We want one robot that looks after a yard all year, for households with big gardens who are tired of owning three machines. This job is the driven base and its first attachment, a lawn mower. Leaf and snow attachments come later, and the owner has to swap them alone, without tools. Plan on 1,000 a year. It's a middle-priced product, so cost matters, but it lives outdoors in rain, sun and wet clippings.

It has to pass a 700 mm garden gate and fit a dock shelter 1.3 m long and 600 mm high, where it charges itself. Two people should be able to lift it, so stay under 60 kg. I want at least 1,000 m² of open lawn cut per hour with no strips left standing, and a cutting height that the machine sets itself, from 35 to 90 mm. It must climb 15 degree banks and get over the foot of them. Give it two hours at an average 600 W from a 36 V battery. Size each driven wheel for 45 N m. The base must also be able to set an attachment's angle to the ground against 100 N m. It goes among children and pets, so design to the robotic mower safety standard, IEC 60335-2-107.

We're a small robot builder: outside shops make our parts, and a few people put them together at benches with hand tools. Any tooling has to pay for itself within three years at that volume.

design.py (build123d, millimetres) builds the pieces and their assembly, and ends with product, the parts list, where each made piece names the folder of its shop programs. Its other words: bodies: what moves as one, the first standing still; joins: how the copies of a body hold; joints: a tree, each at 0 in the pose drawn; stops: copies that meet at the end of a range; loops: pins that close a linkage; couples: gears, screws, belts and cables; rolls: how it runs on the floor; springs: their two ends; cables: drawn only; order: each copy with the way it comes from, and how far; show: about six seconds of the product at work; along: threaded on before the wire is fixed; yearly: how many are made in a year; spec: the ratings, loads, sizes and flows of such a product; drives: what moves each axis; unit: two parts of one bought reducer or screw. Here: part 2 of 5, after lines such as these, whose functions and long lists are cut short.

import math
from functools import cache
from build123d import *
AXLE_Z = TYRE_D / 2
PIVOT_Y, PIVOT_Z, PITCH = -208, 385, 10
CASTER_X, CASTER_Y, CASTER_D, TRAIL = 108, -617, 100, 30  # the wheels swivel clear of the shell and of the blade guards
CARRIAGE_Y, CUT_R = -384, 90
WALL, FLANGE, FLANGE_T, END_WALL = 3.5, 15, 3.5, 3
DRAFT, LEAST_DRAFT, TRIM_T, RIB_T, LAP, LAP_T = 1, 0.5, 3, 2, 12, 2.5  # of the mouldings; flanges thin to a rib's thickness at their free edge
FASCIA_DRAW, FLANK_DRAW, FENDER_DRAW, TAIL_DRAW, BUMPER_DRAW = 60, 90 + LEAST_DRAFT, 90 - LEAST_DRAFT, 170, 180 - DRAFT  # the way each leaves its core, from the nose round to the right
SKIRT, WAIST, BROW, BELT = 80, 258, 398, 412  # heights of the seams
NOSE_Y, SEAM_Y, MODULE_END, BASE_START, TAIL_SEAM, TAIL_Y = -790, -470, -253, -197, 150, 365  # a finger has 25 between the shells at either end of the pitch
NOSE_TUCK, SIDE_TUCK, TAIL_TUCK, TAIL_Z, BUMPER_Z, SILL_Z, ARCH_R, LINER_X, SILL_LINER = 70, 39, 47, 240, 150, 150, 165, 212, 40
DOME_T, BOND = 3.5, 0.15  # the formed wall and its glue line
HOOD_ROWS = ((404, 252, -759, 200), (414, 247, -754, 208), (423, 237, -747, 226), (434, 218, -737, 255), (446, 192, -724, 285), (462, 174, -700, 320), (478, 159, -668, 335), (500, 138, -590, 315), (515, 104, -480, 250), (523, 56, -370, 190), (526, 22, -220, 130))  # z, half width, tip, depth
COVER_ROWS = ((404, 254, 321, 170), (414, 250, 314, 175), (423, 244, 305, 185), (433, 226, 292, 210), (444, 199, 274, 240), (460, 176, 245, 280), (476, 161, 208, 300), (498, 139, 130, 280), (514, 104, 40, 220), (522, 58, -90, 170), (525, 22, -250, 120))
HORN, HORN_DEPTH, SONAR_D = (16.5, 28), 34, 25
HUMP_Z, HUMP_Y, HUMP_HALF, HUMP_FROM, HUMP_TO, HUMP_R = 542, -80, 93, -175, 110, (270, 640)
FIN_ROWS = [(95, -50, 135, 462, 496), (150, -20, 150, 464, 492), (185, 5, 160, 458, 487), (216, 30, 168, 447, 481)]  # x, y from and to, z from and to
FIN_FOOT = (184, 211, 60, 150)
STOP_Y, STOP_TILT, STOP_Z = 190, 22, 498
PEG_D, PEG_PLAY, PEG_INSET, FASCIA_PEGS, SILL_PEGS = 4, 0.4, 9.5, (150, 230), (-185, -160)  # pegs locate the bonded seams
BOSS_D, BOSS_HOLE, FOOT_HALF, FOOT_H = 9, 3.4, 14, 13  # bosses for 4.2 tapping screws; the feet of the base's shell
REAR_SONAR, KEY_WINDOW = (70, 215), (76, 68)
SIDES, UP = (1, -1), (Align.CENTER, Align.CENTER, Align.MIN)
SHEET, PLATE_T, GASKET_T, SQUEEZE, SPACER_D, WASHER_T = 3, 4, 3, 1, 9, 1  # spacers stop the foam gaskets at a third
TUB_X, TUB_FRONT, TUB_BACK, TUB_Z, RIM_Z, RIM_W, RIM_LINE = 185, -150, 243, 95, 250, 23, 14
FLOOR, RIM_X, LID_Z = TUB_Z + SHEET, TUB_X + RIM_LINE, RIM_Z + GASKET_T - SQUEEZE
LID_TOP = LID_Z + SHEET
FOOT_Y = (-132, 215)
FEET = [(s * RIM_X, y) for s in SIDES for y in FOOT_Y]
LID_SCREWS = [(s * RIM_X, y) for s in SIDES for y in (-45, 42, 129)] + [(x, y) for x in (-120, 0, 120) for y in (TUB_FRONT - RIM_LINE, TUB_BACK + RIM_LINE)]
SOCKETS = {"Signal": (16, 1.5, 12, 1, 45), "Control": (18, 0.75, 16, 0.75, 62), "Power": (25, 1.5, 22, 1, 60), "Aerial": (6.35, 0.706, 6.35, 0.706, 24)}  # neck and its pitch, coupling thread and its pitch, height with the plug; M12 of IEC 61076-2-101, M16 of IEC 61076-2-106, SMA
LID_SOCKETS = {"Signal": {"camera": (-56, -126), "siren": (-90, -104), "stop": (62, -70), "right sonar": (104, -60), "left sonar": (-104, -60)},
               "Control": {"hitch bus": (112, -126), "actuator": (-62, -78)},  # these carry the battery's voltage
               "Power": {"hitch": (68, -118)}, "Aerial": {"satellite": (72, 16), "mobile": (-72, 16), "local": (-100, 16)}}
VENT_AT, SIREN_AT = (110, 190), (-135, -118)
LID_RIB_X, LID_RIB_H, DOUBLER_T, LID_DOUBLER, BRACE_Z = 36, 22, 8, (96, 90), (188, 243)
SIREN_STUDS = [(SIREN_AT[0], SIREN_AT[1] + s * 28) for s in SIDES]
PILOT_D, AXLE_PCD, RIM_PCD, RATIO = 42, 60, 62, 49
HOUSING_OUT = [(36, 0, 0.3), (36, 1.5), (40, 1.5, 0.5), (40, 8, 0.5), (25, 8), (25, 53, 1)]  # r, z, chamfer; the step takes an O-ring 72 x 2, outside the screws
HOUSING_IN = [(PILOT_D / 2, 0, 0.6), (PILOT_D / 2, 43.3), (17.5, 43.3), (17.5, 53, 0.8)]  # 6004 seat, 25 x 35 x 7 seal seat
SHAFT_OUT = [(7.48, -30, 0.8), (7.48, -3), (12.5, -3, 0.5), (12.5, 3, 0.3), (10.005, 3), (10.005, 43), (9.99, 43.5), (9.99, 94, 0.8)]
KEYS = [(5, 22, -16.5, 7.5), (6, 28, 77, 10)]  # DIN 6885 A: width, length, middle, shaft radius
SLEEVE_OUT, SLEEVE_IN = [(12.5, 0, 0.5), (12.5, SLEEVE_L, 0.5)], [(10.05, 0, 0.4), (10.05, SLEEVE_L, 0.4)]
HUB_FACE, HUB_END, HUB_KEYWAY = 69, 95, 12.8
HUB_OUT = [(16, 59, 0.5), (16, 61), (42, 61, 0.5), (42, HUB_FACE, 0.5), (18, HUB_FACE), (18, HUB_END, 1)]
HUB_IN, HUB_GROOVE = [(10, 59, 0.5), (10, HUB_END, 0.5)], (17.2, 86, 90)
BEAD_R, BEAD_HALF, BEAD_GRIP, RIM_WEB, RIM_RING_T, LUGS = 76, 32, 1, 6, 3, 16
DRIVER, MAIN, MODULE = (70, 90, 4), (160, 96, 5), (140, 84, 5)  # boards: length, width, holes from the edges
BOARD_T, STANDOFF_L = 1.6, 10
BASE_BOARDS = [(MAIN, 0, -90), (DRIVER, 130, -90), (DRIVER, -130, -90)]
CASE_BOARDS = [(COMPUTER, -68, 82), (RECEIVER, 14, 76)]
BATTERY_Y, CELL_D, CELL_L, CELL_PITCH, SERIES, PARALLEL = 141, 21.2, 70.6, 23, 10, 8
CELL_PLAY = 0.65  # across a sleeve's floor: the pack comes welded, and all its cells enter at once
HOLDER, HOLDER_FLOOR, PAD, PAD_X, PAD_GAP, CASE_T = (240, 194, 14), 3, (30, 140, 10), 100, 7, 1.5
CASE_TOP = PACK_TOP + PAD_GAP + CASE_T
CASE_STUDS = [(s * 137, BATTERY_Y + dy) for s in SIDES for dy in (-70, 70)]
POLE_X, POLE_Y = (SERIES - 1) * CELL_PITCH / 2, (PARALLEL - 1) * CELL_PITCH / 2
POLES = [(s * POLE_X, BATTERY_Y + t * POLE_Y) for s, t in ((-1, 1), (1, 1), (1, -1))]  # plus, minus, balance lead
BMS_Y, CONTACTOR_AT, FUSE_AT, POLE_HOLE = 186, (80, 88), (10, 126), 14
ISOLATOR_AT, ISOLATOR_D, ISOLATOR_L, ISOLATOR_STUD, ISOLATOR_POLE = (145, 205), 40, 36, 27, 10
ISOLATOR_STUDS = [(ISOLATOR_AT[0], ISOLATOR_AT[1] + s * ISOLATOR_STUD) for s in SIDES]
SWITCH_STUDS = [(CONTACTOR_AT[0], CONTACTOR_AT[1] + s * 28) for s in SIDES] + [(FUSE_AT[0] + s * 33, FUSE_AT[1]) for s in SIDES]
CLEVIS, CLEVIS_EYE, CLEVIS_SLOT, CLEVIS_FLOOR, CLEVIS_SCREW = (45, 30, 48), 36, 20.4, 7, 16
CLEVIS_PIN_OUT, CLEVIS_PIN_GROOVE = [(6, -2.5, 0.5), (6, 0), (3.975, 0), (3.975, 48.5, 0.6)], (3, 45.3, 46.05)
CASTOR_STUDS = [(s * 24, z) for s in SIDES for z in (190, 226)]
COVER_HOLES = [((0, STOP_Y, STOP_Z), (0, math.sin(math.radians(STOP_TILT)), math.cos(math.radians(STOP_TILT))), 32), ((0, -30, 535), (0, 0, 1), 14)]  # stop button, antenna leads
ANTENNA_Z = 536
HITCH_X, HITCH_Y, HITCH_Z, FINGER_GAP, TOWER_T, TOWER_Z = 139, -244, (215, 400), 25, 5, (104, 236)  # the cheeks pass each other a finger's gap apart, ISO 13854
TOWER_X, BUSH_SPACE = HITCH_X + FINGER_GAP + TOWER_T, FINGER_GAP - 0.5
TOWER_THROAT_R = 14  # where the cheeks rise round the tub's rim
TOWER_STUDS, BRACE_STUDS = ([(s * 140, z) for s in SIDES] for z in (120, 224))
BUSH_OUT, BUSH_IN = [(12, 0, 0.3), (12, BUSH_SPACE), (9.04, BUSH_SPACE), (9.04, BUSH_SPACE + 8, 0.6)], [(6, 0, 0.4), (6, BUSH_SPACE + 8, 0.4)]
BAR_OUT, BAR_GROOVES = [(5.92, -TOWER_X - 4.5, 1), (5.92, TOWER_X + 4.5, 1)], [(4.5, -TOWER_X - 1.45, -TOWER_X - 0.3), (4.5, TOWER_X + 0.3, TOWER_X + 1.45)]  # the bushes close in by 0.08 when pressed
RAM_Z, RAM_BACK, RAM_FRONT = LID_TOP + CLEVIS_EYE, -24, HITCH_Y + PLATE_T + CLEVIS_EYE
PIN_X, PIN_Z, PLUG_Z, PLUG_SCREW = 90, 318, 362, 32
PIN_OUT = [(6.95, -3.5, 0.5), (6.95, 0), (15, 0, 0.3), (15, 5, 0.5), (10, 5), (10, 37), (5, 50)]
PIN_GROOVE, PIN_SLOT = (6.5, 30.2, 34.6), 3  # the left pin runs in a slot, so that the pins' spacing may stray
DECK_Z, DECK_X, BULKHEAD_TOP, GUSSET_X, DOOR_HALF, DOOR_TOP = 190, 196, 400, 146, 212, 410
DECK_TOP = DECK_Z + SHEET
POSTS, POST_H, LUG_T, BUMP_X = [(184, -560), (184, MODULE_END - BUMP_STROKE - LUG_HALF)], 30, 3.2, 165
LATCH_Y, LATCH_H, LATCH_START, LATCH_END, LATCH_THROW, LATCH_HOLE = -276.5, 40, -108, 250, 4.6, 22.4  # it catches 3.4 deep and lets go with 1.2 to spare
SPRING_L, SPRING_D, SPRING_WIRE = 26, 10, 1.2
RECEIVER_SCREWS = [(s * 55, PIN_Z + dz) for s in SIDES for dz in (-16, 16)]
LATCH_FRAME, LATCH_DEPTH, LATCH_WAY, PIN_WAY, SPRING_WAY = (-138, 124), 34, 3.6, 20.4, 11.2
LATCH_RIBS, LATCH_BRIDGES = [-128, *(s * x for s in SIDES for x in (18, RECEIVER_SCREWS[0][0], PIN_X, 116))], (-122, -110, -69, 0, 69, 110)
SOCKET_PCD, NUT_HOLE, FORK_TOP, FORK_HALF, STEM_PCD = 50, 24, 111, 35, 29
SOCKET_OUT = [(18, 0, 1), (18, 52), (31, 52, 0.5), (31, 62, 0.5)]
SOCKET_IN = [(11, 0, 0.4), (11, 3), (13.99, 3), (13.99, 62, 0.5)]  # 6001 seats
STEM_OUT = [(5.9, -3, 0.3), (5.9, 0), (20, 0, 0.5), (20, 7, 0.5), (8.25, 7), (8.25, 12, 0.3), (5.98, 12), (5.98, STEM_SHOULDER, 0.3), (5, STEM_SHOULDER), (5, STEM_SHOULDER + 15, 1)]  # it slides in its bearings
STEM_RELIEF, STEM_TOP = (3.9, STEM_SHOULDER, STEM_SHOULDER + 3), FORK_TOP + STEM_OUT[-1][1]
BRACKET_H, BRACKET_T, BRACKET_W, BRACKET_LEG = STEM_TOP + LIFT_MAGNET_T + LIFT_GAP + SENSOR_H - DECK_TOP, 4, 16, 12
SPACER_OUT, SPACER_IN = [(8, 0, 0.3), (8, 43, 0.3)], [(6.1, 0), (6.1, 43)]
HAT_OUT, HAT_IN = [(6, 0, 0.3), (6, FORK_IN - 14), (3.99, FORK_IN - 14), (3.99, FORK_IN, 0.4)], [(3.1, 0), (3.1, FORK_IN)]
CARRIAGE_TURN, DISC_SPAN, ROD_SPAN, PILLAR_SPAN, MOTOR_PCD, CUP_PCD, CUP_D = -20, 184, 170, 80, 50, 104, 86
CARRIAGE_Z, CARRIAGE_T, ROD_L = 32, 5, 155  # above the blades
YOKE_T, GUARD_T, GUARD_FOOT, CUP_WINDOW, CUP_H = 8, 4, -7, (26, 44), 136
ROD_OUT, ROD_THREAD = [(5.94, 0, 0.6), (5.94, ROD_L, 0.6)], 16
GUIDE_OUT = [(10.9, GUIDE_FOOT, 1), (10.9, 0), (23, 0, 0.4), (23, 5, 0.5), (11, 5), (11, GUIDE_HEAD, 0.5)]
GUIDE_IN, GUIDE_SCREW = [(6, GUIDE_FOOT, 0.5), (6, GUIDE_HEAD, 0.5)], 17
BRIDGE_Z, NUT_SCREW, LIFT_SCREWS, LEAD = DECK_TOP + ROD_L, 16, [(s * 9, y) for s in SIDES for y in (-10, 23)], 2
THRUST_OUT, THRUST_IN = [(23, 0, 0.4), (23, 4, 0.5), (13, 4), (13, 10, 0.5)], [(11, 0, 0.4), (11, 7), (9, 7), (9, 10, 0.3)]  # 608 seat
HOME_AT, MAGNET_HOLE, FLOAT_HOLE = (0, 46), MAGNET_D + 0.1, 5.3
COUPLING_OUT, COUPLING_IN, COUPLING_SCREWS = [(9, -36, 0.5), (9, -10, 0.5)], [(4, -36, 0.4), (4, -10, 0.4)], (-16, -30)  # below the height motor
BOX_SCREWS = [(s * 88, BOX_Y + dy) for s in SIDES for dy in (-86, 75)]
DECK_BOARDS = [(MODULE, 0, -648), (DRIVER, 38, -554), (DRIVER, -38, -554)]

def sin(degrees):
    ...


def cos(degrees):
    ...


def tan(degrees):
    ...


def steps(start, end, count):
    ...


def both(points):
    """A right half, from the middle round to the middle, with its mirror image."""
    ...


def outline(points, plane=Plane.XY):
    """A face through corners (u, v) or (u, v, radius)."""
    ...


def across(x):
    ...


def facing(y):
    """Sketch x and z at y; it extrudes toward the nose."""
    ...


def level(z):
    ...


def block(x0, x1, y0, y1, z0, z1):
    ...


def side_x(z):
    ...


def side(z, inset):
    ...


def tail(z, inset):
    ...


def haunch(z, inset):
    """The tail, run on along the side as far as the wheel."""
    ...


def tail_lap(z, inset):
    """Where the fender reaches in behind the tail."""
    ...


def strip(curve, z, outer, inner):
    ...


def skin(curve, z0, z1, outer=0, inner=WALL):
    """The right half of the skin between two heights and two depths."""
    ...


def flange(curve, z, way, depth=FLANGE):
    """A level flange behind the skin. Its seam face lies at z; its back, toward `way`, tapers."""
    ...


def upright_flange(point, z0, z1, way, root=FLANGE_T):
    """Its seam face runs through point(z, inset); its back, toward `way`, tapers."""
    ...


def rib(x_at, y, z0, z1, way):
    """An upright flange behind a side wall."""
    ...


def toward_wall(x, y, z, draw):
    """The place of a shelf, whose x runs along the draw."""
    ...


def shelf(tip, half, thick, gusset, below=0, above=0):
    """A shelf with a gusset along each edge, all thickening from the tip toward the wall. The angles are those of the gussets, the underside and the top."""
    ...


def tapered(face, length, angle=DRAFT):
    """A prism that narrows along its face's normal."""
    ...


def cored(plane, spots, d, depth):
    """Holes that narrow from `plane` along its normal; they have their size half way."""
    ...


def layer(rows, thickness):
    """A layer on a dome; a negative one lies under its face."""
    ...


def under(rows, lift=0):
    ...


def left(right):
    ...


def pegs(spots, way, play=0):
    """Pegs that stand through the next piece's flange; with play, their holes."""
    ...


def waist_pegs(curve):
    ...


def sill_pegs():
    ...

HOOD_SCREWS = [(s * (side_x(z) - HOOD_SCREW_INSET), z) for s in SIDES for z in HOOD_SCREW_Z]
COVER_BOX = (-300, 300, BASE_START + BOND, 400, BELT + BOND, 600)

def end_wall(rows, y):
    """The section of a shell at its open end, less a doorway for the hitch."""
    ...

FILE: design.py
def make_hood_wall():
    with BuildPart() as part:
        with BuildSketch():
            add(end_wall(HOOD_ROWS, MODULE_END))
            add(outline([(0, WAIST - 10), (LATCH_END + 12, WAIST - 10), (LATCH_END + 12, PIN_Z + 30, 8), (0, PIN_Z + 30)]), mode=Mode.SUBTRACT)  # the latch's push pad comes through here
            with Locations(*HOOD_SCREWS):
                Circle(2.25, mode=Mode.SUBTRACT)
        extrude(amount=END_WALL)
    return part.part


# ---------------------------------------------------------------- the base's shell
def make_cover():
    with BuildPart() as part:
        add(layer(COVER_ROWS, -DOME_T))
        add(block(*COVER_BOX), mode=Mode.INTERSECT)
        for at, along, d in COVER_HOLES:
            with Locations(Plane(at, z_dir=along)):
                Cylinder(d / 2, 70, mode=Mode.SUBTRACT)
    return part.part


def make_cover_wall():
    with BuildPart() as part:
        extrude(end_wall(COVER_ROWS, BASE_START), amount=END_WALL)
    return part.part


def hump_body(inset):
    across_r, along_r, edge = HUMP_R[0] - inset, HUMP_R[1] - inset, inset - 30 * tan(DRAFT)
    with BuildPart() as part:
        with BuildSketch(facing(HUMP_Y)):
            with Locations((0, HUMP_Z - HUMP_R[0])):
                Circle(across_r)
        revolve(axis=Axis((0, HUMP_Y, HUMP_Z - inset - along_r), (1, 0, 0)))
        extrude(outline(both([(HUMP_HALF - edge, HUMP_FROM + edge, 60 - edge), (HUMP_HALF - 12 - edge, HUMP_TO - edge, 70 - edge)]), level(490)), amount=80, taper=DRAFT, mode=Mode.INTERSECT)
        if not inset:
            fillet(part.faces().sort_by(Axis.Z)[-1].edges(), 4)
    return part.part


def make_hump():
    with BuildPart() as part:
        add(hump_body(0))
        add(hump_body(TRIM_T), mode=Mode.SUBTRACT)
        with Locations((0, HUMP_Y, ANTENNA_Z)), GridLocations(10, 1, 5, 1):  # ribs, the antenna's seat
            Box(RIB_T, 60, HUMP_Z - ANTENNA_Z - 2.5, align=UP)
        add(under(COVER_ROWS), mode=Mode.SUBTRACT)
    return part.part


def fin_body(inset):
    return Solid.make_loft([outline([(y0 + 3.5 * inset, z0 + inset, 8 - inset), (y1 - inset, z0 + inset, 8 - inset), (y1 - inset, z1 - inset, 8 - inset), (y0 + 45 + inset, z1 - inset, 40 - inset)], across(x)).outer_wire() for x, y0, y1, z0, z1 in FIN_ROWS])


@cache
def fin_room(wall):
    """The hollow of a fin, open below."""
    sections = []
    for x, y0, y1, z0, z1 in FIN_ROWS:
        rake = math.degrees(math.atan2(z1 - z0, 45))
        front, knee = y0 + 8 / tan(rake / 2) - 8 + wall, y0 + 45 + wall * tan(rake / 2)
        sections.append(outline([(front - 3, BELT - 5), (y1 - wall, BELT - 5), (y1 - wall, z1 - wall, 8 - wall), (knee, z1 - wall, 40 - wall), (front, z1 - wall - (knee - front) * tan(rake), 8 - wall)], across(x)).outer_wire())
    return Solid.make_loft(sections)


@cache
def make_fin_right():
    with BuildPart() as part:
        add(fin_body(0))
        add(fin_room(WALL) & block(0, FIN_ROWS[-1][0] - TRIM_T, -100, 200, BELT, 600), mode=Mode.SUBTRACT)
        add(under(COVER_ROWS), mode=Mode.SUBTRACT)
    return part.part


def make_fin_left():
    return left(make_fin_right())


def fin_foot_body(inset):
    """It reaches up to the fin's ceiling."""
    x0, x1, y0, y1 = (size + s * inset for size, s in zip(FIN_FOOT, 2 * SIDES))
    return tapered(outline([(x0, y0 - 12, 6 - inset), (x1, y0, 12 - inset), (x1, y1, 12 - inset), (x0, y1, 6 - inset)], level(BELT + 10)), 80) & fin_room(WALL + inset)


@cache
def make_fin_foot_right():
    with BuildPart() as part:
        add(fin_foot_body(0))
        add(fin_foot_body(TRIM_T), mode=Mode.SUBTRACT)
        add(under(COVER_ROWS), mode=Mode.SUBTRACT)
    return part.part


def make_fin_foot_left():
    return left(make_fin_foot_right())


STOP_PLANE = Plane((0, STOP_Y, STOP_Z), x_dir=(1, 0, 0), z_dir=(0, sin(STOP_TILT), cos(STOP_TILT)))


def make_stop_collar():
    with BuildPart() as part:
        with BuildSketch(Plane(STOP_PLANE.origin, x_dir=(1, 0, 0), z_dir=-STOP_PLANE.y_dir)):
            add(outline([(11.2, 0), (30, 0, 4), (38, -30), (35, -30), (27.5, -3), (11.2, -3)]))  # a 22.3 hole of IEC 60947-5-1
        revolve(axis=Axis(STOP_PLANE.origin, STOP_PLANE.z_dir))
        add(under(COVER_ROWS), mode=Mode.SUBTRACT)
    return part.part


def arch(radius=ARCH_R):
    return Solid.make_cone(radius - 2, radius + 2, 150, Plane((LINER_X, 0, AXLE_Z), x_dir=(0, 0, -1), z_dir=(1, 0, 0)))


def foot(curve, y, draw):
    """A gusseted foot that reaches over the lid."""
    return shelf(-8, FOOT_HALF, FOOT_H, 28, above=DRAFT).moved(toward_wall(RIM_X, y, WAIST, draw)) & skin(curve, WAIST - 2, WAIST + 100, WALL - 1.5, 130)


def foot_room(curve, y, draw, wall=TRIM_T):
    """The foot's hollow, open below."""
    sections = []
    for x in (-8 + wall, 140):
        half, top = FOOT_HALF - wall + x * tan(LEAST_DRAFT), FOOT_H - wall + x * tan(DRAFT)
        sections.append(Wire.make_polygon([(x, half, -1), (x + 0.3, half - 0.3, top), (x + 0.3, 0.3 - half, top), (x, -half, -1)]))
    clear = Solid.make_loft([strip(curve, z, wall + gap, 130) for z, gap in ((WAIST - 2, 0.8), (WAIST + 18, 1.3))])
    return Solid.make_loft(sections, ruled=True).moved(toward_wall(RIM_X, y, WAIST, draw)) & clear


def foot_boss(y):
    """It stands on the lid, and takes an M5 heat-set insert for a screw from below."""
    top = WAIST + FOOT_H - 1 - LID_TOP
    return lathe((3, 0), (6.5, 0), (6.5 + top * tan(DRAFT), top), (0, top), (0, 12), (3, 12)).moved(Pos(RIM_X, y, LID_TOP))


@cache
def make_fender_right():
    with BuildPart() as part:
        add(skin(side, WAIST, BELT))
        add(flange(side, WAIST, 1))
        add(flange(side, BELT, -1, FLANGE + 3))
        add(rib(side_x, BASE_START, WAIST, BELT, 1))
        add(rib(side_x, TAIL_SEAM, WAIST, BELT, -1))
        add(skin(tail_lap, WAIST, BELT, WALL + BOND, WALL + BOND + LAP_T) & block(0, 300, 0, 300, WAIST + FLANGE_T + 1, BELT - FLANGE_T - 1))
        add(arch(ARCH_R + 3) & skin(side, WAIST, WAIST + 60, WALL / 4, 130))
        add(foot(side, FOOT_Y[0], FENDER_DRAW))
        add([arch(), foot_room(side, FOOT_Y[0], FENDER_DRAW)], mode=Mode.SUBTRACT)
        add(foot_boss(FOOT_Y[0]))
        add(pegs(sill_pegs(), (0, 0, 1), PEG_PLAY), mode=Mode.SUBTRACT)
    return part.part


def make_fender_left():
    return left(make_fender_right())


@cache
def make_sill_right():
    with BuildPart() as part:
        add(skin(side, SILL_Z, WAIST))
        add(flange(side, WAIST, -1))
        add(arch(ARCH_R + 3) & skin(side, SILL_Z, WAIST, WALL / 4, SILL_LINER))
        add(arch(), mode=Mode.SUBTRACT)
        extrude(outline([(BASE_START, WAIST), (BASE_START + 12, SILL_Z - 1), (0, SILL_Z - 1), (0, WAIST)], across(200)), amount=100, mode=Mode.INTERSECT)
        add(pegs(sill_pegs(), (0, 0, 1)))
    return part.part


def make_sill_left():
    return left(make_sill_right())


def centre_rib(z0, z1, root=FLANGE_T):
    return upright_flange(lambda z, inset: tail(z, inset)[0] @ 0, z0, z1, (1, 0, 0), root)


@cache
def make_tail_right():
    with BuildPart() as part:
        add(skin(tail, WAIST, BELT))
        add(flange(tail, WAIST, 1))
        add(flange(tail, BELT, -1, FLANGE + 3))
        add(centre_rib(WAIST, BELT, FLANGE_T + 0.8))
        add(foot(tail, FOOT_Y[1], TAIL_DRAW))
        add(foot_room(tail, FOOT_Y[1], TAIL_DRAW), mode=Mode.SUBTRACT)
        add(foot_boss(FOOT_Y[1]))
        add(pegs(waist_pegs(tail), (0, 0, 1), PEG_PLAY), mode=Mode.SUBTRACT)
        for z in steps(300, 348, 3):  # cooling slots
            inside = Plane((70, tail_y(70, z), z), x_dir=(cos(TAIL_DRAW), sin(TAIL_DRAW), 0), z_dir=(sin(TAIL_DRAW), -cos(TAIL_DRAW), 0)).offset(-12)
            add(tapered(rectangle(90, 6.6, 3, inside), 18, 2 * DRAFT), mode=Mode.SUBTRACT)
    return part.part


def make_tail_left():
    return left(make_tail_right())


def tail_y(x, z):
    return min(tail(z, 0)[0].positions(steps(0, 1, 400)), key=lambda p: abs(p.X - x)).Y


REAR_SONAR_Y = round(tail_y(REAR_SONAR[0] + SONAR_D / 2, REAR_SONAR[1] - SONAR_D / 2)) - 2


@cache
def bumper():
    x, z = REAR_SONAR
    with BuildPart() as part:
        add(skin(haunch, BUMPER_Z, WAIST))
        add(flange(tail, WAIST, -1))
        add(centre_rib(BUMPER_Z + 25, WAIST))
        add(arch(), mode=Mode.SUBTRACT)
        add(pegs(waist_pegs(tail), (0, 0, 1)))
        # a seat for the sonar that watches while the robot reverses
        add(Solid.make_cone(SONAR_D / 2 + 2.5, SONAR_D / 2 + 3.5, 30, Plane((x, REAR_SONAR_Y - 14, z), z_dir=(0, 1, 0))) & skin(tail, z - 25, z + 25, WALL / 2, 40))
        with Locations(Plane((x, REAR_SONAR_Y, z), z_dir=(0, -1, 0))):
            Cone(SONAR_D / 2 + 0.05, SONAR_D / 2 + 0.65, 20, align=UP, mode=Mode.SUBTRACT)
            Cone(SONAR_D / 2 - 2, SONAR_D / 2 - 1, 30, mode=Mode.SUBTRACT)
    return part.part


def make_bumper_right():
    with BuildPart() as part:
        add(bumper())
        extrude(rectangle(*KEY_WINDOW, 12, facing(TAIL_Y), *ISOLATOR_AT), amount=90, taper=-2 * DRAFT, mode=Mode.SUBTRACT)  # the main switch's key is seen and turned through here
    return part.part


def make_bumper_left():
    return left(bumper())


# ---------------------------------------------------------------- helpers for the inside
def at(x, y, z, way=(0, 0, 1), x_dir=None):
    return Location(Plane((x, y, z), x_dir=x_dir or ((0, 1, 0) if way[0] else (1, 0, 0)), z_dir=way))


def ring(diameter, count, start=0):
    return [(diameter / 2 * cos(start + 360 * k / count), diameter / 2 * sin(start + 360 * k / count)) for k in range(count)]


def board_holes(size, x=0, y=0):
    return [(x + s * (size[0] / 2 - size[2]), y + t * (size[1] / 2 - size[2])) for s in SIDES for t in SIDES]


def all_holes(boards):
    return [hole for board in boards for hole in board_holes(*board)]


def contour(outer, inner=()):
    """The half section of a turned piece, with its chamfers cut: corners (r, z)."""
    corners = [*outer, *(inner[::-1] if inner else [(0, outer[-1][1]), (0, outer[0][1])])]
    points = []
    for before, (r, z, *chamfer), after in zip([corners[-1], *corners], corners, [*corners[1:], corners[0]]):
        for near in (before, after) if chamfer else ():
            share = chamfer[0] / math.dist((r, z), near[:2])
            points.append((r + (near[0] - r) * share, z + (near[1] - z) * share))
        points += [] if chamfer else [(r, z)]
    return points


def half_section(outer, inner=()):
    return outline(contour(outer, inner), Plane.XZ)


def groove(r, z0, z1):
    return outline([(r, z0), (r + 20, z0), (r + 20, z1), (r, z1)], Plane.XZ)


PITCHES = {3: 0.5, 4: 0.7, 5: 0.8, 6: 1, 8: 1.25, 10: 1.5}


def blind_thread(d, depth, place):
    """A tapped hole that runs down from `place`, with its core hole and the drill's point."""
    core, floor = (d - PITCHES[d]) / 2, -depth - 3 * PITCHES[d]
    return Solid.revolve(outline([(0, 0), (d / 2, 0), (d / 2, -depth), (core, -depth), (core, floor), (0, floor - core / tan(59))], Plane.XZ), 360, Axis.Z).moved(place)


def bent(points, thickness, plane, radius=None):
    """The section of a bent sheet along its middle line; a corner's third number is its own inside radius."""
    ways = [Vector(b[0] - a[0], b[1] - a[1]).normalized() for a, b in zip(points, points[1:])]
    faces = [[], []]
    for p, a, b in zip(points, [ways[0], *ways], [*ways, ways[-1]]):
        turn, inside = a.cross(b).Z, p[2] if len(p) > 2 else radius or thickness
        mitre = Vector(-a.Y - b.Y, a.X + b.X) * (thickness / 2 / (1 + a.dot(b)))
        for face, s in zip(faces, SIDES):
            face.append((p[0] + s * mitre.X, p[1] + s * mitre.Y, (inside + thickness * (s * turn < 0)) * (abs(turn) > 1e-6)))
    return outline(faces[0] + faces[1][::-1], plane)


def pierce(plane, spots, d, depth=12):
    """Round holes through what lies within `depth` of a plane."""
    return [Solid.make_cylinder(d / 2, 2 * depth, Plane(plane.from_local_coords((u, v, -depth)), z_dir=plane.z_dir)) for u, v in spots]


def rectangle(width, height, radius, plane, u=0, v=0):
    return outline([(u + s * width / 2, v + t * height / 2, radius) for s, t in ((-1, -1), (1, -1), (1, 1), (-1, 1))], plane)


CLINCH_HOLE = {3: 4.2, 4: 5.4}
CARRIAGE = Pos(0, CARRIAGE_Y, 0) * Rot(0, 0, CARRIAGE_TURN)
DISCS, RODS, PILLARS = [(s * DISC_SPAN / 2, 0) for s in SIDES], [(0, s * ROD_SPAN / 2) for s in SIDES], [(s * PILLAR_SPAN / 2, 0) for s in SIDES]
GUIDE_SCREWS = [(s * GUIDE_SCREW, y) for _, y in RODS for s in SIDES]
CUP_SCREWS = [(x + s * u, s * v) for (x, _), s in zip(DISCS, SIDES) for u, v in ring(CUP_PCD, 3)]
MOTOR_SCREWS = [(x + u, v) for x, _ in DISCS for u, v in ring(MOTOR_PCD, 4, 45)]
CASTERS = [(s * CASTER_X, CASTER_Y) for s in SIDES]
SOCKET_SCREWS = [(x + u, y + v) for x, y in CASTERS for u, v in ring(SOCKET_PCD, 4, 45)]
BRACKET_SCREWS = [(x + u, y + v) for x, y in CASTERS for u, v in ring(SOCKET_PCD, 2, 90)]
SOCKET_HOLES = ring(SOCKET_PCD, 4, 45) + ring(SOCKET_PCD, 2, 90)
THRUST_SCREWS = [(s * GUIDE_SCREW, 0) for s in SIDES]
ALL_POSTS = [(s * x, y) for s in SIDES for x, y in POSTS]


def on_deck(spots):
    return [tuple((CARRIAGE * Pos(u, v)).position)[:2] for u, v in spots]


DECK_NUTS = on_deck(GUIDE_SCREWS + THRUST_SCREWS) + BOX_SCREWS
DECK_SENSORS = [(s * BUMP_X, POSTS[0][1]) for s in SIDES] + on_deck([HOME_AT])


# ---------------------------------------------------------------- tub, lid and battery
def make_tub():
    half, low, high, corner = SHEET / 2, TUB_Z + SHEET / 2, RIM_Z - SHEET / 2, 2 * SHEET
    with BuildPart() as part:
        sides = bent([(-TUB_X - RIM_W, high), (half - TUB_X, high), (half - TUB_X, low), (TUB_X - half, low), (TUB_X - half, high), (TUB_X + RIM_W, high)], SHEET, facing(TUB_FRONT + corner))
        extrude(sides, amount=TUB_BACK - TUB_FRONT - 2 * corner, dir=(0, 1, 0))
        ends = bent([(TUB_FRONT - RIM_W, high), (TUB_FRONT + half, high), (TUB_FRONT + half, low), (TUB_BACK - half, low), (TUB_BACK - half, high), (TUB_BACK + RIM_W, high)], SHEET, across(corner - TUB_X))
        extrude(ends, amount=2 * (TUB_X - corner), dir=(1, 0, 0))
        # walls and rim run on into the corners, whose seams are filled with sealant
        for s in SIDES:
            add(block(*sorted((s * TUB_X, s * (TUB_X - SHEET))), TUB_FRONT + SHEET + 0.3, TUB_BACK - SHEET - 0.3, TUB_Z + corner + 2, RIM_Z - corner - 2))
            extrude(rectangle(RIM_W - SHEET - 2, TUB_BACK - TUB_FRONT + 2 * RIM_W, 8, level(RIM_Z - SHEET), s * (TUB_X + (RIM_W + SHEET + 2) / 2), (TUB_BACK + TUB_FRONT) / 2), amount=SHEET)
        for y, lip in ((TUB_FRONT, TUB_FRONT - RIM_W), (TUB_BACK - SHEET, TUB_BACK + SHEET + 2)):
            add(block(SHEET + 0.3 - TUB_X, TUB_X - SHEET - 0.3, y, y + SHEET, TUB_Z + corner + 2, RIM_Z - corner - 2))
            add(block(-TUB_X - SHEET - 1.5, TUB_X + SHEET + 1.5, lip, lip + RIM_W - SHEET - 2, RIM_Z - SHEET, RIM_Z))
        holes = pierce(level(RIM_Z), LID_SCREWS, CLINCH_HOLE[4]) + pierce(level(RIM_Z), FEET, 5.5) + pierce(facing(TUB_FRONT), TOWER_STUDS, 6) + pierce(facing(TUB_FRONT), BRACE_STUDS, 6.6)
        holes += pierce(facing(TUB_BACK), [ISOLATOR_AT], ISOLATOR_D + 0.5) + pierce(facing(TUB_BACK), ISOLATOR_STUDS, 4) + pierce(facing(TUB_BACK), CASTOR_STUDS, 6)
        holes += pierce(level(TUB_Z), all_holes(BASE_BOARDS), CLINCH_HOLE[3]) + pierce(level(TUB_Z), CASE_STUDS, 5)
        for s in SIDES:
            holes += pierce(across(s * TUB_X), [(0, AXLE_Z)], PILOT_D + 0.4) + pierce(across(s * TUB_X), [(u, AXLE_Z + v) for u, v in ring(AXLE_PCD, 4, 45)], 5.5)
        add(holes, mode=Mode.SUBTRACT)
    return part.part

def make_wall_brace():
    """Welded all round behind the front wall and to both side walls, it takes the pull of the tower's upper studs."""
    with BuildPart() as part:
        extrude(rectangle(2 * (TUB_X - SHEET) - 1, BRACE_Z[1] - BRACE_Z[0], 2, Plane.XY, 0, sum(BRACE_Z) / 2), amount=DOUBLER_T)
        add(pierce(Plane.XY, BRACE_STUDS, 6), mode=Mode.SUBTRACT)
    return part.part


def make_tub_corner():
    """Bonded over a corner of the tub, which lies at the origin, it shuts the seam and the bends' reliefs."""
    ledge = RIM_Z - SHEET
    wall = [(-50, TUB_Z), (0, TUB_Z, 2 * SHEET), (0, ledge, SHEET), (30, ledge), (30, 300), (-50, 300)]
    with BuildPart() as part:
        extrude(outline([(-14, -14), (3, -14), (3, 3, 4), (-14, 3)], level(TUB_Z - 3)), amount=ledge - TUB_Z + 3)
        extrude(outline([(-14, -14), (8, -14), (8, 8, 4), (-14, 8)], level(ledge)), amount=-TRIM_T - 0.5)
        add(Solid.extrude(outline(wall, facing(-50)), (0, 100, 0)) & Solid.extrude(outline(wall, across(-50)), (100, 0, 0)), mode=Mode.SUBTRACT)
    return part.part


def rim_face(inset, radius):
    return rectangle(2 * (TUB_X + RIM_W - inset), TUB_BACK - TUB_FRONT + 2 * (RIM_W - inset), radius, Plane.XY, 0, (TUB_BACK + TUB_FRONT) / 2)


def make_lid():
    with BuildPart() as part:
        extrude(rim_face(0, 8), amount=SHEET)
        for spots, d in ((LID_SCREWS, 4.5), (FEET, 5.5), ([VENT_AT], 12), (SIREN_STUDS, 4), ([(s * CLEVIS_SCREW, RAM_BACK) for s in SIDES], 6.6)):
            add(pierce(Plane.XY, spots, d), mode=Mode.SUBTRACT)
        for kind, sockets in LID_SOCKETS.items():
            add(pierce(Plane.XY, sockets.values(), SOCKETS[kind][0] + 0.2), mode=Mode.SUBTRACT)
    return part.part


def make_lid_doubler():
    """Welded all round under the lid, it leads the actuator's clevis into both ribs."""
    with BuildPart() as part:
        extrude(rectangle(*LID_DOUBLER, 8, Plane.XY), amount=DOUBLER_T)
        add(pierce(Plane.XY, [(s * CLEVIS_SCREW, 0) for s in SIDES], 6.6), mode=Mode.SUBTRACT)
    return part.part


def make_lid_rib():
    """Two of them spread the actuator's thrust over the lid; x runs toward the tail."""
    with BuildPart() as part:
        extrude(outline([(TUB_FRONT - 10, 0), (170, 0), (170, 6, 3), (RAM_BACK + 40, LID_RIB_H, 60), (RAM_BACK - 40, LID_RIB_H, 60), (TUB_FRONT - 10, 8, 3)]), amount=SHEET)
    return part.part


def make_lid_gasket():
    with BuildPart() as part:
        extrude(rim_face(0, 8), amount=GASKET_T)
        extrude(rim_face(RIM_W - SHEET, 3), amount=GASKET_T, mode=Mode.SUBTRACT)
        add(pierce(Plane.XY, LID_SCREWS + FEET, SPACER_D), mode=Mode.SUBTRACT)
    return part.part


def make_cell_holder():
    depth = HOLDER[2] - HOLDER_FLOOR
    seat, lean = (CELL_D + CELL_PLAY) / 2, depth * tan(DRAFT)
    with BuildPart() as part:
        extrude(rectangle(*HOLDER[:2], 6, level(HOLDER[2])), amount=-HOLDER[2], taper=DRAFT)
        extrude(rectangle(HOLDER[0] - 2 * RIB_T, HOLDER[1] - 2 * RIB_T, 4, level(HOLDER[2])), amount=-depth, taper=DRAFT, mode=Mode.SUBTRACT)
        with Locations((0, 0, HOLDER_FLOOR)), GridLocations(CELL_PITCH, CELL_PITCH, SERIES, PARALLEL):  # sleeves for 21700 cells
            Cone(seat + RIB_T - lean, seat + RIB_T - 2 * lean, depth, align=UP)
            Cone(seat, seat + lean, depth, align=UP, mode=Mode.SUBTRACT)
        with Locations((0, 0, HOLDER_FLOOR)):  # room for the nickel strips
            with GridLocations(CELL_PITCH, 1, SERIES, 1):
                add(tapered(rectangle(9, CELL_PITCH * (PARALLEL - 1), 0, Plane.XY), HOLDER[2], -DRAFT), mode=Mode.SUBTRACT)
            with GridLocations(1, CELL_PITCH * 3, 1, 2):
                add(tapered(rectangle(CELL_PITCH * (SERIES - 1), 9, 0, Plane.XY), HOLDER[2], -DRAFT), mode=Mode.SUBTRACT)
        with GridLocations(2 * POLE_X, 2 * POLE_Y, 2, 2):  # for the pack's leads, whichever way it lies
            Hole(4)
    return part.part


def make_battery_pad():
    with BuildPart() as part:
        extrude(rectangle(*PAD[:2], 4, Plane.XY), amount=PAD[2])
    return part.part


def make_battery_case():
    side, foot, top = HOLDER[0] / 2 + 0.5 + CASE_T / 2, FLOOR + CASE_T / 2, CASE_TOP - CASE_T / 2
    front = BATTERY_Y - HOLDER[1] / 2
    with BuildPart() as part:
        section = bent([(-side - 26, foot), (-side, foot), (-side, top), (side, top), (side, foot), (side + 26, foot)], CASE_T, facing(front + 1))
        extrude(section, amount=HOLDER[1] - 1, dir=(0, 1, 0))
        lip = front - 0.5 - CASE_T / 2  # it holds the pack in a frontal knock; the tub's wall stands behind
        extrude(bent([(front + 5, top), (lip, top), (lip, CASE_TOP - 20)], CASE_T, across(0)), amount=PAD_X + 12, both=True)
        extrude(rectangle(156, 76, 5, level(CASE_TOP), 0, BMS_Y), amount=-5, mode=Mode.SUBTRACT)
        add(pierce(level(FLOOR), CASE_STUDS, 6) + pierce(level(CASE_TOP), all_holes(CASE_BOARDS), CLINCH_HOLE[3]) + pierce(level(CASE_TOP), SWITCH_STUDS, 4) + pierce(level(CASE_TOP), POLES, POLE_HOLE), mode=Mode.SUBTRACT)
    return part.part


@cache
def bare_board(size):
    with BuildPart() as part:
        extrude(rectangle(*size[:2], 2, Plane.XY), amount=BOARD_T)
        add(pierce(Plane.XY, board_holes(size), 3.2), mode=Mode.SUBTRACT)
    return part.part


def make_main_board():
    return bare_board(MAIN)


def make_driver_board():
    return bare_board(DRIVER)


def make_module_board():
    return bare_board(MODULE)


# ---------------------------------------------------------------- wheel drive, along z from the tub's wall
def make_axle_housing():
    with BuildPart() as part:
        revolve(half_section(HOUSING_OUT, HOUSING_IN), Axis.Z)
        add(pierce(Plane.XY, ring(AXLE_PCD, 4, 45), 5.5, 9), mode=Mode.SUBTRACT)
    return part.part


def key_plane(width, length, middle, radius):
    """The floor of a keyseat."""
    return Plane((radius - width / 2 - 0.5, 0, middle), x_dir=(0, 0, 1), z_dir=(1, 0, 0))


def make_wheel_shaft():
    with BuildPart() as part:
        revolve(half_section(SHAFT_OUT), Axis.Z)
        for key in KEYS:
            with BuildSketch(key_plane(*key)):
                SlotOverall(key[1], key[0])
            extrude(amount=key[0], mode=Mode.SUBTRACT)
        add(blind_thread(8, 20, Pos(0, 0, SHAFT_OUT[-1][1])), mode=Mode.SUBTRACT)
    return part.part


def make_axle_sleeve():
    with BuildPart() as part:
        revolve(half_section(SLEEVE_OUT, SLEEVE_IN), Axis.Z)
    return part.part


def make_hub():
    with BuildPart() as part:
        revolve(half_section(HUB_OUT, HUB_IN), Axis.Z)
        revolve(groove(*HUB_GROOVE), Axis.Z, mode=Mode.SUBTRACT)  # the cap snaps in here
        add(block(0, HUB_KEYWAY, -3, 3, 0, 100), mode=Mode.SUBTRACT)  # DIN 6885, 6 wide
        add(pierce(level(HUB_FACE), ring(RIM_PCD, 5), 6), mode=Mode.SUBTRACT)
    return part.part


def make_rim():
    """Half of the split rim; the bead seat is that of a 6 inch tyre. The screws clamp it by its bosses and ribs."""
    lean, bore, inside = BEAD_HALF * tan(DRAFT), 18.15, BEAD_R - WALL
    with BuildPart() as part:
        revolve(outline([(bore, 0), (BEAD_R - lean, 0), (BEAD_R, BEAD_HALF), (BEAD_R + 8, BEAD_HALF), (BEAD_R + 8, BEAD_HALF + 4, 2), (inside, BEAD_HALF + 4, 3), (inside - lean, WALL, 1.5),
                         (bore + TRIM_T, WALL), (bore + TRIM_T, RIM_WEB), (bore + 0.1, RIM_WEB)], Plane.XZ), Axis.Z)
        web = outline([(bore + 2, 2), (BEAD_R - 2, 2), (BEAD_R - 2, BEAD_HALF), (BEAD_R - 6, BEAD_HALF), (44, RIM_WEB), (bore + 2, RIM_WEB)], facing(5))
        with PolarLocations(0, 10):
            add(Solid.extrude(web, (0, -10, 0)) & tapered(rectangle(4 * BEAD_R, TRIM_T, 0, Plane.XY), BEAD_HALF + 1))
        with PolarLocations(RIM_PCD / 2, 5):
            Cylinder(7.5, RIM_WEB, align=UP)
        add(pierce(Plane.XY, ring(RIM_PCD, 5), 6.6), mode=Mode.SUBTRACT)
    return part.part


def make_rim_ring():
    """It spreads the screws' load on the rim."""
    with BuildPart() as part:
        with BuildSketch():
            Circle(38)
            Circle(23, mode=Mode.SUBTRACT)
            with Locations(*ring(RIM_PCD, 5)):
                Circle(3.3, mode=Mode.SUBTRACT)
        extrude(amount=RIM_RING_T)
    return part.part


def make_hub_cap():
    hook = HUB_GROOVE[2] - 0.1
    with BuildPart() as part:
        revolve(outline([(39, 81.3), (41.5, 81.3), (41.2, 100, 8), (24, 110, 30), (0, 110), (0, 107.5), (18, 107.5), (18.2, hook + 0.2), (17.4, hook - 0.6), (17.4, hook - 1.3), (18.6, hook - 4.5), (19.9, hook - 4.5), (20.2, 107.5), (23, 107.5), (38.7, 98, 5)], Plane.XZ), Axis.Z)
        with Locations((0, 0, 80)), PolarLocations(19, 6):
            add(tapered(rectangle(6, 3.5, 0, Plane.XY), 25), mode=Mode.SUBTRACT)  # six fingers, whose 45 degree barbs let the cap be pulled off
    return part.part


# ---------------------------------------------------------------- hitch and coupling
def make_clevis():
    with BuildPart() as part:
        Box(*CLEVIS, align=UP)
        with Locations((0, 0, CLEVIS_FLOOR)):
            Box(CLEVIS_SLOT, 2 * CLEVIS[1], CLEVIS[2], align=UP, mode=Mode.SUBTRACT)
        add(pierce(across(0), [(0, CLEVIS_EYE)], 8, CLEVIS[0]), mode=Mode.SUBTRACT)
        add([blind_thread(6, 15, at(s * CLEVIS_SCREW, 0, 0, (0, 0, -1))) for s in SIDES], mode=Mode.SUBTRACT)
    return part.part


def make_clevis_pin():
    with BuildPart() as part:
        revolve(half_section(CLEVIS_PIN_OUT), Axis.Z)
        revolve(groove(*CLEVIS_PIN_GROOVE), Axis.Z, mode=Mode.SUBTRACT)  # DIN 6799 6
    return part.part


def make_tower():
    """Its front edges stay a finger's gap from the module's bulkhead at full pitch."""
    x, y = TOWER_X - TOWER_T / 2, TUB_FRONT - TOWER_T / 2
    top = PIVOT_Z + 19
    with BuildPart() as part:
        extrude(bent([(-x, -240), (-x, y), (x, y), (x, -240)], TOWER_T, level(TOWER_Z[0]), 1.5 * TOWER_T), amount=PIVOT_Z + 30 - TOWER_Z[0], dir=(0, 0, 1))
        cheek = [(TUB_FRONT + 1, TOWER_Z[0]), (TUB_FRONT + 1, TOWER_Z[1]), (TUB_FRONT - RIM_W - 2, TOWER_Z[1], TOWER_THROAT_R), (PIVOT_Y + 20, top, 16), (PIVOT_Y - 20, top, 16), (PIVOT_Y - 20 + (top - TOWER_Z[0]) * tan(PITCH), TOWER_Z[0], 6)]
        extrude(outline(cheek, across(0)), amount=200, both=True, mode=Mode.INTERSECT)
        extrude(rectangle(230, 88, 16, facing(y), 0, sum(TOWER_Z) / 2), amount=5, both=True, mode=Mode.SUBTRACT)
        add(pierce(facing(y), TOWER_STUDS + BRACE_STUDS, 6.6) + pierce(across(0), [(PIVOT_Y, PIVOT_Z)], 12, 200), mode=Mode.SUBTRACT)
    return part.part


def make_hitch():
    x, y = HITCH_X - PLATE_T / 2, HITCH_Y + PLATE_T / 2
    with BuildPart() as part:
        extrude(bent([(-x, -180), (-x, y), (x, y), (x, -180)], PLATE_T, level(HITCH_Z[0])), amount=HITCH_Z[1] - HITCH_Z[0] + 10, dir=(0, 0, 1))
        cheek = [(HITCH_Y - 1, HITCH_Z[0]), (HITCH_Y + 26, HITCH_Z[0], 6), (HITCH_Y + 26, 310, 30), (PIVOT_Y + 19, 360, 20), (PIVOT_Y + 19, HITCH_Z[1] + 4, 14), (HITCH_Y - 1, HITCH_Z[1] + 4)]
        extrude(outline(cheek, across(0)), amount=200, both=True, mode=Mode.INTERSECT)
        extrude(rectangle(46, 20, 3, facing(y), 0, PLUG_Z), amount=5, both=True, mode=Mode.SUBTRACT)
        for spots, d in (([(s * PIN_X, PIN_Z) for s in SIDES], 14), ([(s * CLEVIS_SCREW, RAM_Z) for s in SIDES], 6.6), ([(s * PLUG_SCREW, PLUG_Z) for s in SIDES], CLINCH_HOLE[4])):
            add(pierce(facing(y), spots, d), mode=Mode.SUBTRACT)
        add(pierce(across(0), [(PIVOT_Y, PIVOT_Z)], 18, 200), mode=Mode.SUBTRACT)
    return part.part


def make_pivot_bush():
    with BuildPart() as part:
        revolve(half_section(BUSH_OUT, BUSH_IN), Axis.Z)
    return part.part


def make_pivot_bar():
    with BuildPart() as part:
        revolve(half_section(BAR_OUT), Axis.Z)
        for cut in BAR_GROOVES:
            revolve(groove(*cut), Axis.Z, mode=Mode.SUBTRACT)  # DIN 6799 9
    return part.part


def make_guide_pin():
    with BuildPart() as part:
        revolve(half_section(PIN_OUT), Axis.Z)
        revolve(groove(*PIN_GROOVE), Axis.Z, mode=Mode.SUBTRACT)  # the latch drops in here
        add(blind_thread(8, 16, at(0, 0, PIN_OUT[0][1], (0, 0, -1))), mode=Mode.SUBTRACT)
    return part.part


def pin_ways(d, depth):
    """A round hole for the right guide pin and a slot for the left."""
    return [*pierce(facing(LATCH_Y), [(PIN_X, PIN_Z)], d, depth), Solid.extrude(rectangle(d + PIN_SLOT, d + 0.1, d / 2, facing(LATCH_Y + depth), -PIN_X, PIN_Z), (0, -2 * depth, 0))]


def make_latch_block():
    """A frame with a sleeve for each pin. The latch runs between ribs behind it and bridges before it, which stand in turn."""
    (x0, x1), rear, front = LATCH_FRAME, LATCH_Y + LATCH_WAY / 2, LATCH_Y - LATCH_WAY / 2
    high, behind, before = LATCH_H + 0.6, rear - MODULE_END, front - MODULE_END + LATCH_DEPTH
    with BuildPart() as part:
        for amount in (behind, before + LATCH_WAY):
            extrude(rectangle(x1 - x0, high + 2 * WALL, 5, facing(rear), (x0 + x1) / 2, PIN_Z), amount=amount, taper=DRAFT)
        for amount in (behind, before + LATCH_WAY):
            extrude(rectangle(300, high, 1.5, facing(rear), LATCH_START - SPRING_L + 150, PIN_Z), amount=amount, taper=-LEAST_DRAFT, mode=Mode.SUBTRACT)
        for places, y, amount in ((LATCH_RIBS, rear, behind), (LATCH_BRIDGES, front, before)):
            extrude([rectangle(WALL, high + WALL, 0, facing(y), x, PIN_Z) for x in places], amount=amount, taper=DRAFT)
        for x, slot in ((PIN_X, 0), (-PIN_X, PIN_SLOT)):
            for d, taper, mode in ((PIN_WAY + 8, DRAFT, Mode.ADD), (PIN_WAY, -LEAST_DRAFT, Mode.SUBTRACT)):
                with BuildSketch(facing(rear)), Locations((x, PIN_Z)):
                    SlotOverall(d + slot, d) if slot else Circle(d / 2)
                extrude(amount=behind, taper=taper, mode=mode)
        for spots, y, amount in ((RECEIVER_SCREWS, rear, behind), ([(0, PIN_Z + 13)], front, before)):
            with BuildSketch(facing(y)), Locations(*spots):
                Circle(BOSS_D / 2 + 0.4)
            extrude(amount=amount, taper=0.6 * DRAFT)
        with Locations(at(LATCH_START - SPRING_L, LATCH_Y, PIN_Z, (1, 0, 0))):
            Cylinder(SPRING_WAY / 2, 300, align=UP, mode=Mode.SUBTRACT)  # the spring goes in along here
        add(cored(facing(MODULE_END), RECEIVER_SCREWS, BOSS_HOLE, -behind) + pierce(facing(rear), [(0, PIN_Z + 13)], BOSS_HOLE, LATCH_DEPTH), mode=Mode.SUBTRACT)
    return part.part


def make_latch():
    with BuildPart() as part:
        extrude(bent([(LATCH_START, LATCH_Y), (LATCH_END, LATCH_Y), (LATCH_END, MODULE_END + 13)], SHEET, level(PIN_Z - LATCH_H / 2)), amount=LATCH_H, dir=(0, 0, 1))
        add(pierce(facing(LATCH_Y), [(s * PIN_X + LATCH_THROW, PIN_Z) for s in SIDES], LATCH_HOLE), mode=Mode.SUBTRACT)
        with BuildSketch(facing(LATCH_Y)), Locations((LATCH_THROW / 2, PIN_Z + 13)):
            SlotCenterToCenter(LATCH_THROW, 4.3)  # the stop screw limits its stroke
        extrude(amount=5, both=True, mode=Mode.SUBTRACT)
    return part.part


def make_latch_spring():
    with BuildPart() as part:
        Cylinder(SPRING_D / 2, SPRING_L, align=UP)
        Cylinder(SPRING_D / 2 - SPRING_WIRE, SPRING_L, align=UP, mode=Mode.SUBTRACT)
    return part.part


# ---------------------------------------------------------------- the module's frame and casters
def make_deck():
    y, z = MODULE_END + SHEET / 2, DECK_Z + SHEET / 2
    with BuildPart() as part:
        extrude(bent([(-730, z), (y, z), (y, BULKHEAD_TOP)], SHEET, across(0)), amount=DECK_X, both=True)
        extrude(outline(both([(DECK_X + 1, -200), (DECK_X + 1, -590), (150, -668, 30), (108, -715, 20)]), level(0)), amount=500, mode=Mode.INTERSECT)
        extrude(outline(both([(DECK_X + 1, 0), (DECK_X + 1, 345), (165, BULKHEAD_TOP - 1, 10)]), facing(0)), amount=800, mode=Mode.INTERSECT)
        extrude(rectangle(54, 26, 3, facing(y), 0, PLUG_Z), amount=5, both=True, mode=Mode.SUBTRACT)
        holes = [(on_deck(DISCS), CUP_D + 2), (on_deck(RODS), 22), ([(0, CARRIAGE_Y)], 16), (on_deck(PILLARS) + ALL_POSTS, 6.6), (DECK_NUTS, CLINCH_HOLE[4]), (CASTERS, NUT_HOLE),
                 (SOCKET_SCREWS + BRACKET_SCREWS, 5.5), (all_holes(DECK_BOARDS), CLINCH_HOLE[3]), (DECK_SENSORS, 4.5)]
        add([hole for spots, d in holes for hole in pierce(level(z), spots, d)], mode=Mode.SUBTRACT)
        add(pin_ways(21, 30), mode=Mode.SUBTRACT)
        holes = [(RECEIVER_SCREWS, 4.5), ([(s * (PLUG_SCREW + 4), PLUG_Z) for s in SIDES], CLINCH_HOLE[4])]
        add([hole for spots, d in holes for hole in pierce(facing(y), spots, d)], mode=Mode.SUBTRACT)
    return part.part


def make_gusset():
    """x runs from the bulkhead toward the nose, y up from the deck."""
    with BuildPart() as part:
        extrude(outline([(5, 0), (405, 0), (405, 16, 6), (370, 40, 30), (215, 42, 80), (50, 195, 10), (0, 195), (0, 5)]), amount=SHEET)
        extrude(rectangle(14, LATCH_H + 6, 3, Plane.XY, MODULE_END - LATCH_Y, PIN_Z - DECK_TOP), amount=SHEET, mode=Mode.SUBTRACT)
        extrude(outline([(50, 25, 8), (185, 25, 8), (50, 155, 8)]), amount=SHEET, mode=Mode.SUBTRACT)
    return part.part


def make_doubler():
    """Welded under the deck, it leads a caster's knocks into the gusset; the caster's axis lies at the origin."""
    out = GUSSET_X + SHEET + 1 - CASTER_X
    with BuildPart() as part:
        extrude(outline([(-34, -46, 6), (out - 14, -46, 6), (out, -30, 6), (out, 56, 6), (-34, 56, 6)]), amount=DOUBLER_T)
        add(pierce(Plane.XY, [(0, 0)], NUT_HOLE) + pierce(Plane.XY, SOCKET_HOLES, 5.8), mode=Mode.SUBTRACT)
    return part.part


def make_caster_socket():
    with BuildPart() as part:
        revolve(half_section(SOCKET_OUT, SOCKET_IN), Axis.Z)
        add(pierce(level(SOCKET_OUT[-1][1]), SOCKET_HOLES, 5, 11), mode=Mode.SUBTRACT)
    return part.part


def make_caster_stem():
    with BuildPart() as part:
        revolve(half_section(STEM_OUT), Axis.Z)  # M10 at the top
        revolve(groove(*STEM_RELIEF), Axis.Z, mode=Mode.SUBTRACT)
        add(pierce(Plane.XY, ring(STEM_PCD, 4, 45), 5), mode=Mode.SUBTRACT)
    return part.part


def make_sensor_bracket():
    """It holds the lift switch above the magnet on a caster's stem."""
    leg, foot, top = BRACKET_LEG, SOCKET_PCD / 2 + 7, BRACKET_H + BRACKET_T
    splay = BRACKET_H * tan(DRAFT)
    with BuildPart() as part:
        extrude(outline(both([(foot + 1, 0), (foot + 1, BRACKET_T), (leg + BRACKET_T + splay, BRACKET_T, 2), (leg + BRACKET_T, top, 5)]), across(0)), amount=BRACKET_W, both=True)
        extrude(outline(both([(leg + splay, -1), (leg, BRACKET_H, 2)]), across(0)), amount=BRACKET_W, both=True, mode=Mode.SUBTRACT)
        extrude(rectangle(BRACKET_W, 2 * foot, 0, Plane.XY), amount=top + 1, taper=DRAFT, mode=Mode.INTERSECT)
        add(pierce(Plane.XY, ring(SOCKET_PCD, 2, 90), 5.5) + pierce(level(top), [(0, 0)], 4.5), mode=Mode.SUBTRACT)
    return part.part


def make_stem_spacer():
    with BuildPart() as part:
        revolve(half_section(SPACER_OUT, SPACER_IN), Axis.Z)
    return part.part


def make_caster_fork():
    x, z = FORK_HALF - PLATE_T / 2, FORK_TOP - PLATE_T / 2
    with BuildPart() as part:
        extrude(bent([(-x, 30), (-x, z), (x, z), (x, 30)], PLATE_T, facing(0)), amount=60, both=True)
        leg = [(-21, FORK_TOP + 1), (-21, 92, 12), (TRAIL - 8, CASTER_D / 2 - 9, 8), (TRAIL + 11, CASTER_D / 2 - 9, 8), (TRAIL + 11, 62, 20), (21, 92, 12), (21, FORK_TOP + 1)]
        extrude(outline(leg, across(0)), amount=50, both=True, mode=Mode.INTERSECT)
        add(pierce(level(z), [(0, 0)], 12) + pierce(level(z), ring(STEM_PCD, 4, 45), 5.5) + pierce(across(0), [(TRAIL, CASTER_D / 2)], 6.4, 50), mode=Mode.SUBTRACT)
    return part.part


def make_wheel_spacer():
    with BuildPart() as part:
        revolve(half_section(HAT_OUT, HAT_IN), Axis.Z)
    return part.part


# ---------------------------------------------------------------- the cutter carriage
def make_carriage():
    reach, end = DISC_SPAN / 2 + 62, ROD_SPAN / 2 + 16
    with BuildPart() as part:
        extrude(outline(both([(16, -end, 14), (40, -58, 30), (reach, -58, 52), (reach, 58, 52), (40, 58, 30), (16, end, 14)])), amount=CARRIAGE_T)
        for spots, d in ((DISCS, 36), (MOTOR_SCREWS, 5.5), (CUP_SCREWS, 5), (RODS, 6.6), ([(0, 0)], 76)):
            add(pierce(Plane.XY, spots, d), mode=Mode.SUBTRACT)
    return part.part


def make_guide_rod():
    with BuildPart() as part:
        revolve(half_section(ROD_OUT), Axis.Z)
        add([blind_thread(6, ROD_THREAD, Pos(0, 0, ROD_L)), blind_thread(6, ROD_THREAD, Rot(180, 0, 0))], mode=Mode.SUBTRACT)
    return part.part


def make_guide_bush():
    with BuildPart() as part:
        revolve(half_section(GUIDE_OUT, GUIDE_IN), Axis.Z)
        add(pierce(Plane.XY, [(s * GUIDE_SCREW, 0) for s in SIDES], 4.5), mode=Mode.SUBTRACT)
    return part.part


def make_yoke():
    end = ROD_SPAN / 2 + 11
    with BuildPart() as part:
        extrude(outline(both([(11, -end, 9), (18, 0, 200), (11, end, 9)])), amount=YOKE_T)
        for spots, d in ((RODS, 6.6), ([(0, 0)], 16), ([(0, s * NUT_SCREW) for s in SIDES], FLOAT_HOLE), ([HOME_AT], MAGNET_HOLE)):
            add(pierce(Plane.XY, spots, d), mode=Mode.SUBTRACT)
    return part.part


def make_bridge():
    end = PILLAR_SPAN / 2 + 11
    with BuildPart() as part:
        extrude(outline(both([(end, -18, 8), (end, 10, 8), (16, 32, 8)])), amount=CARRIAGE_T)
        for spots, d in ((PILLARS, 6.6), ([(0, 0)], 12), (LIFT_SCREWS, 4.5)):
            add(pierce(Plane.XY, spots, d), mode=Mode.SUBTRACT)
    return part.part


def make_thrust_cap():
    """It holds the lead screw's foot bearing on the deck."""
    with BuildPart() as part:
        revolve(half_section(THRUST_OUT, THRUST_IN), Axis.Z)
        add(pierce(Plane.XY, THRUST_SCREWS, 4.5, 5), mode=Mode.SUBTRACT)
    return part.part


def make_screw_coupling():
    with BuildPart() as part:
        revolve(half_section(COUPLING_OUT, COUPLING_IN), Axis.Z)
        add(pierce(across(6), [(0, z) for z in COUPLING_SCREWS], 4, 5), mode=Mode.SUBTRACT)
    return part.part


def make_motor_cup():
    top = CUP_D / 2 - CUP_H * tan(LEAST_DRAFT)
    with BuildPart() as part:
        revolve(outline([(CUP_D / 2 - 2.5, 0), (CUP_D / 2, 0), (top, CUP_H - 1), (top - 1, CUP_H), (top - 2.5, CUP_H)], Plane.XZ), Axis.Z)
        with PolarLocations(CUP_D / 2, 6, 30):
            add(tapered(rectangle(16, CUP_WINDOW[0], 0, Plane.XY), CUP_WINDOW[1]), mode=Mode.SUBTRACT)  # the draught of the discs cools the motor
        with PolarLocations(CUP_PCD / 2, 3):
            Cone(BOSS_D / 2 + 0.6, BOSS_D / 2 + 0.3, 16, align=UP)
            add(tapered(rectangle((CUP_PCD - CUP_D) / 2 + 1.5, 4, 0, Plane.XY, -(CUP_PCD - CUP_D) / 4 - 0.5), 16))
        add(cored(Plane.XY, ring(CUP_PCD, 3), BOSS_HOLE, 16), mode=Mode.SUBTRACT)
    return part.part
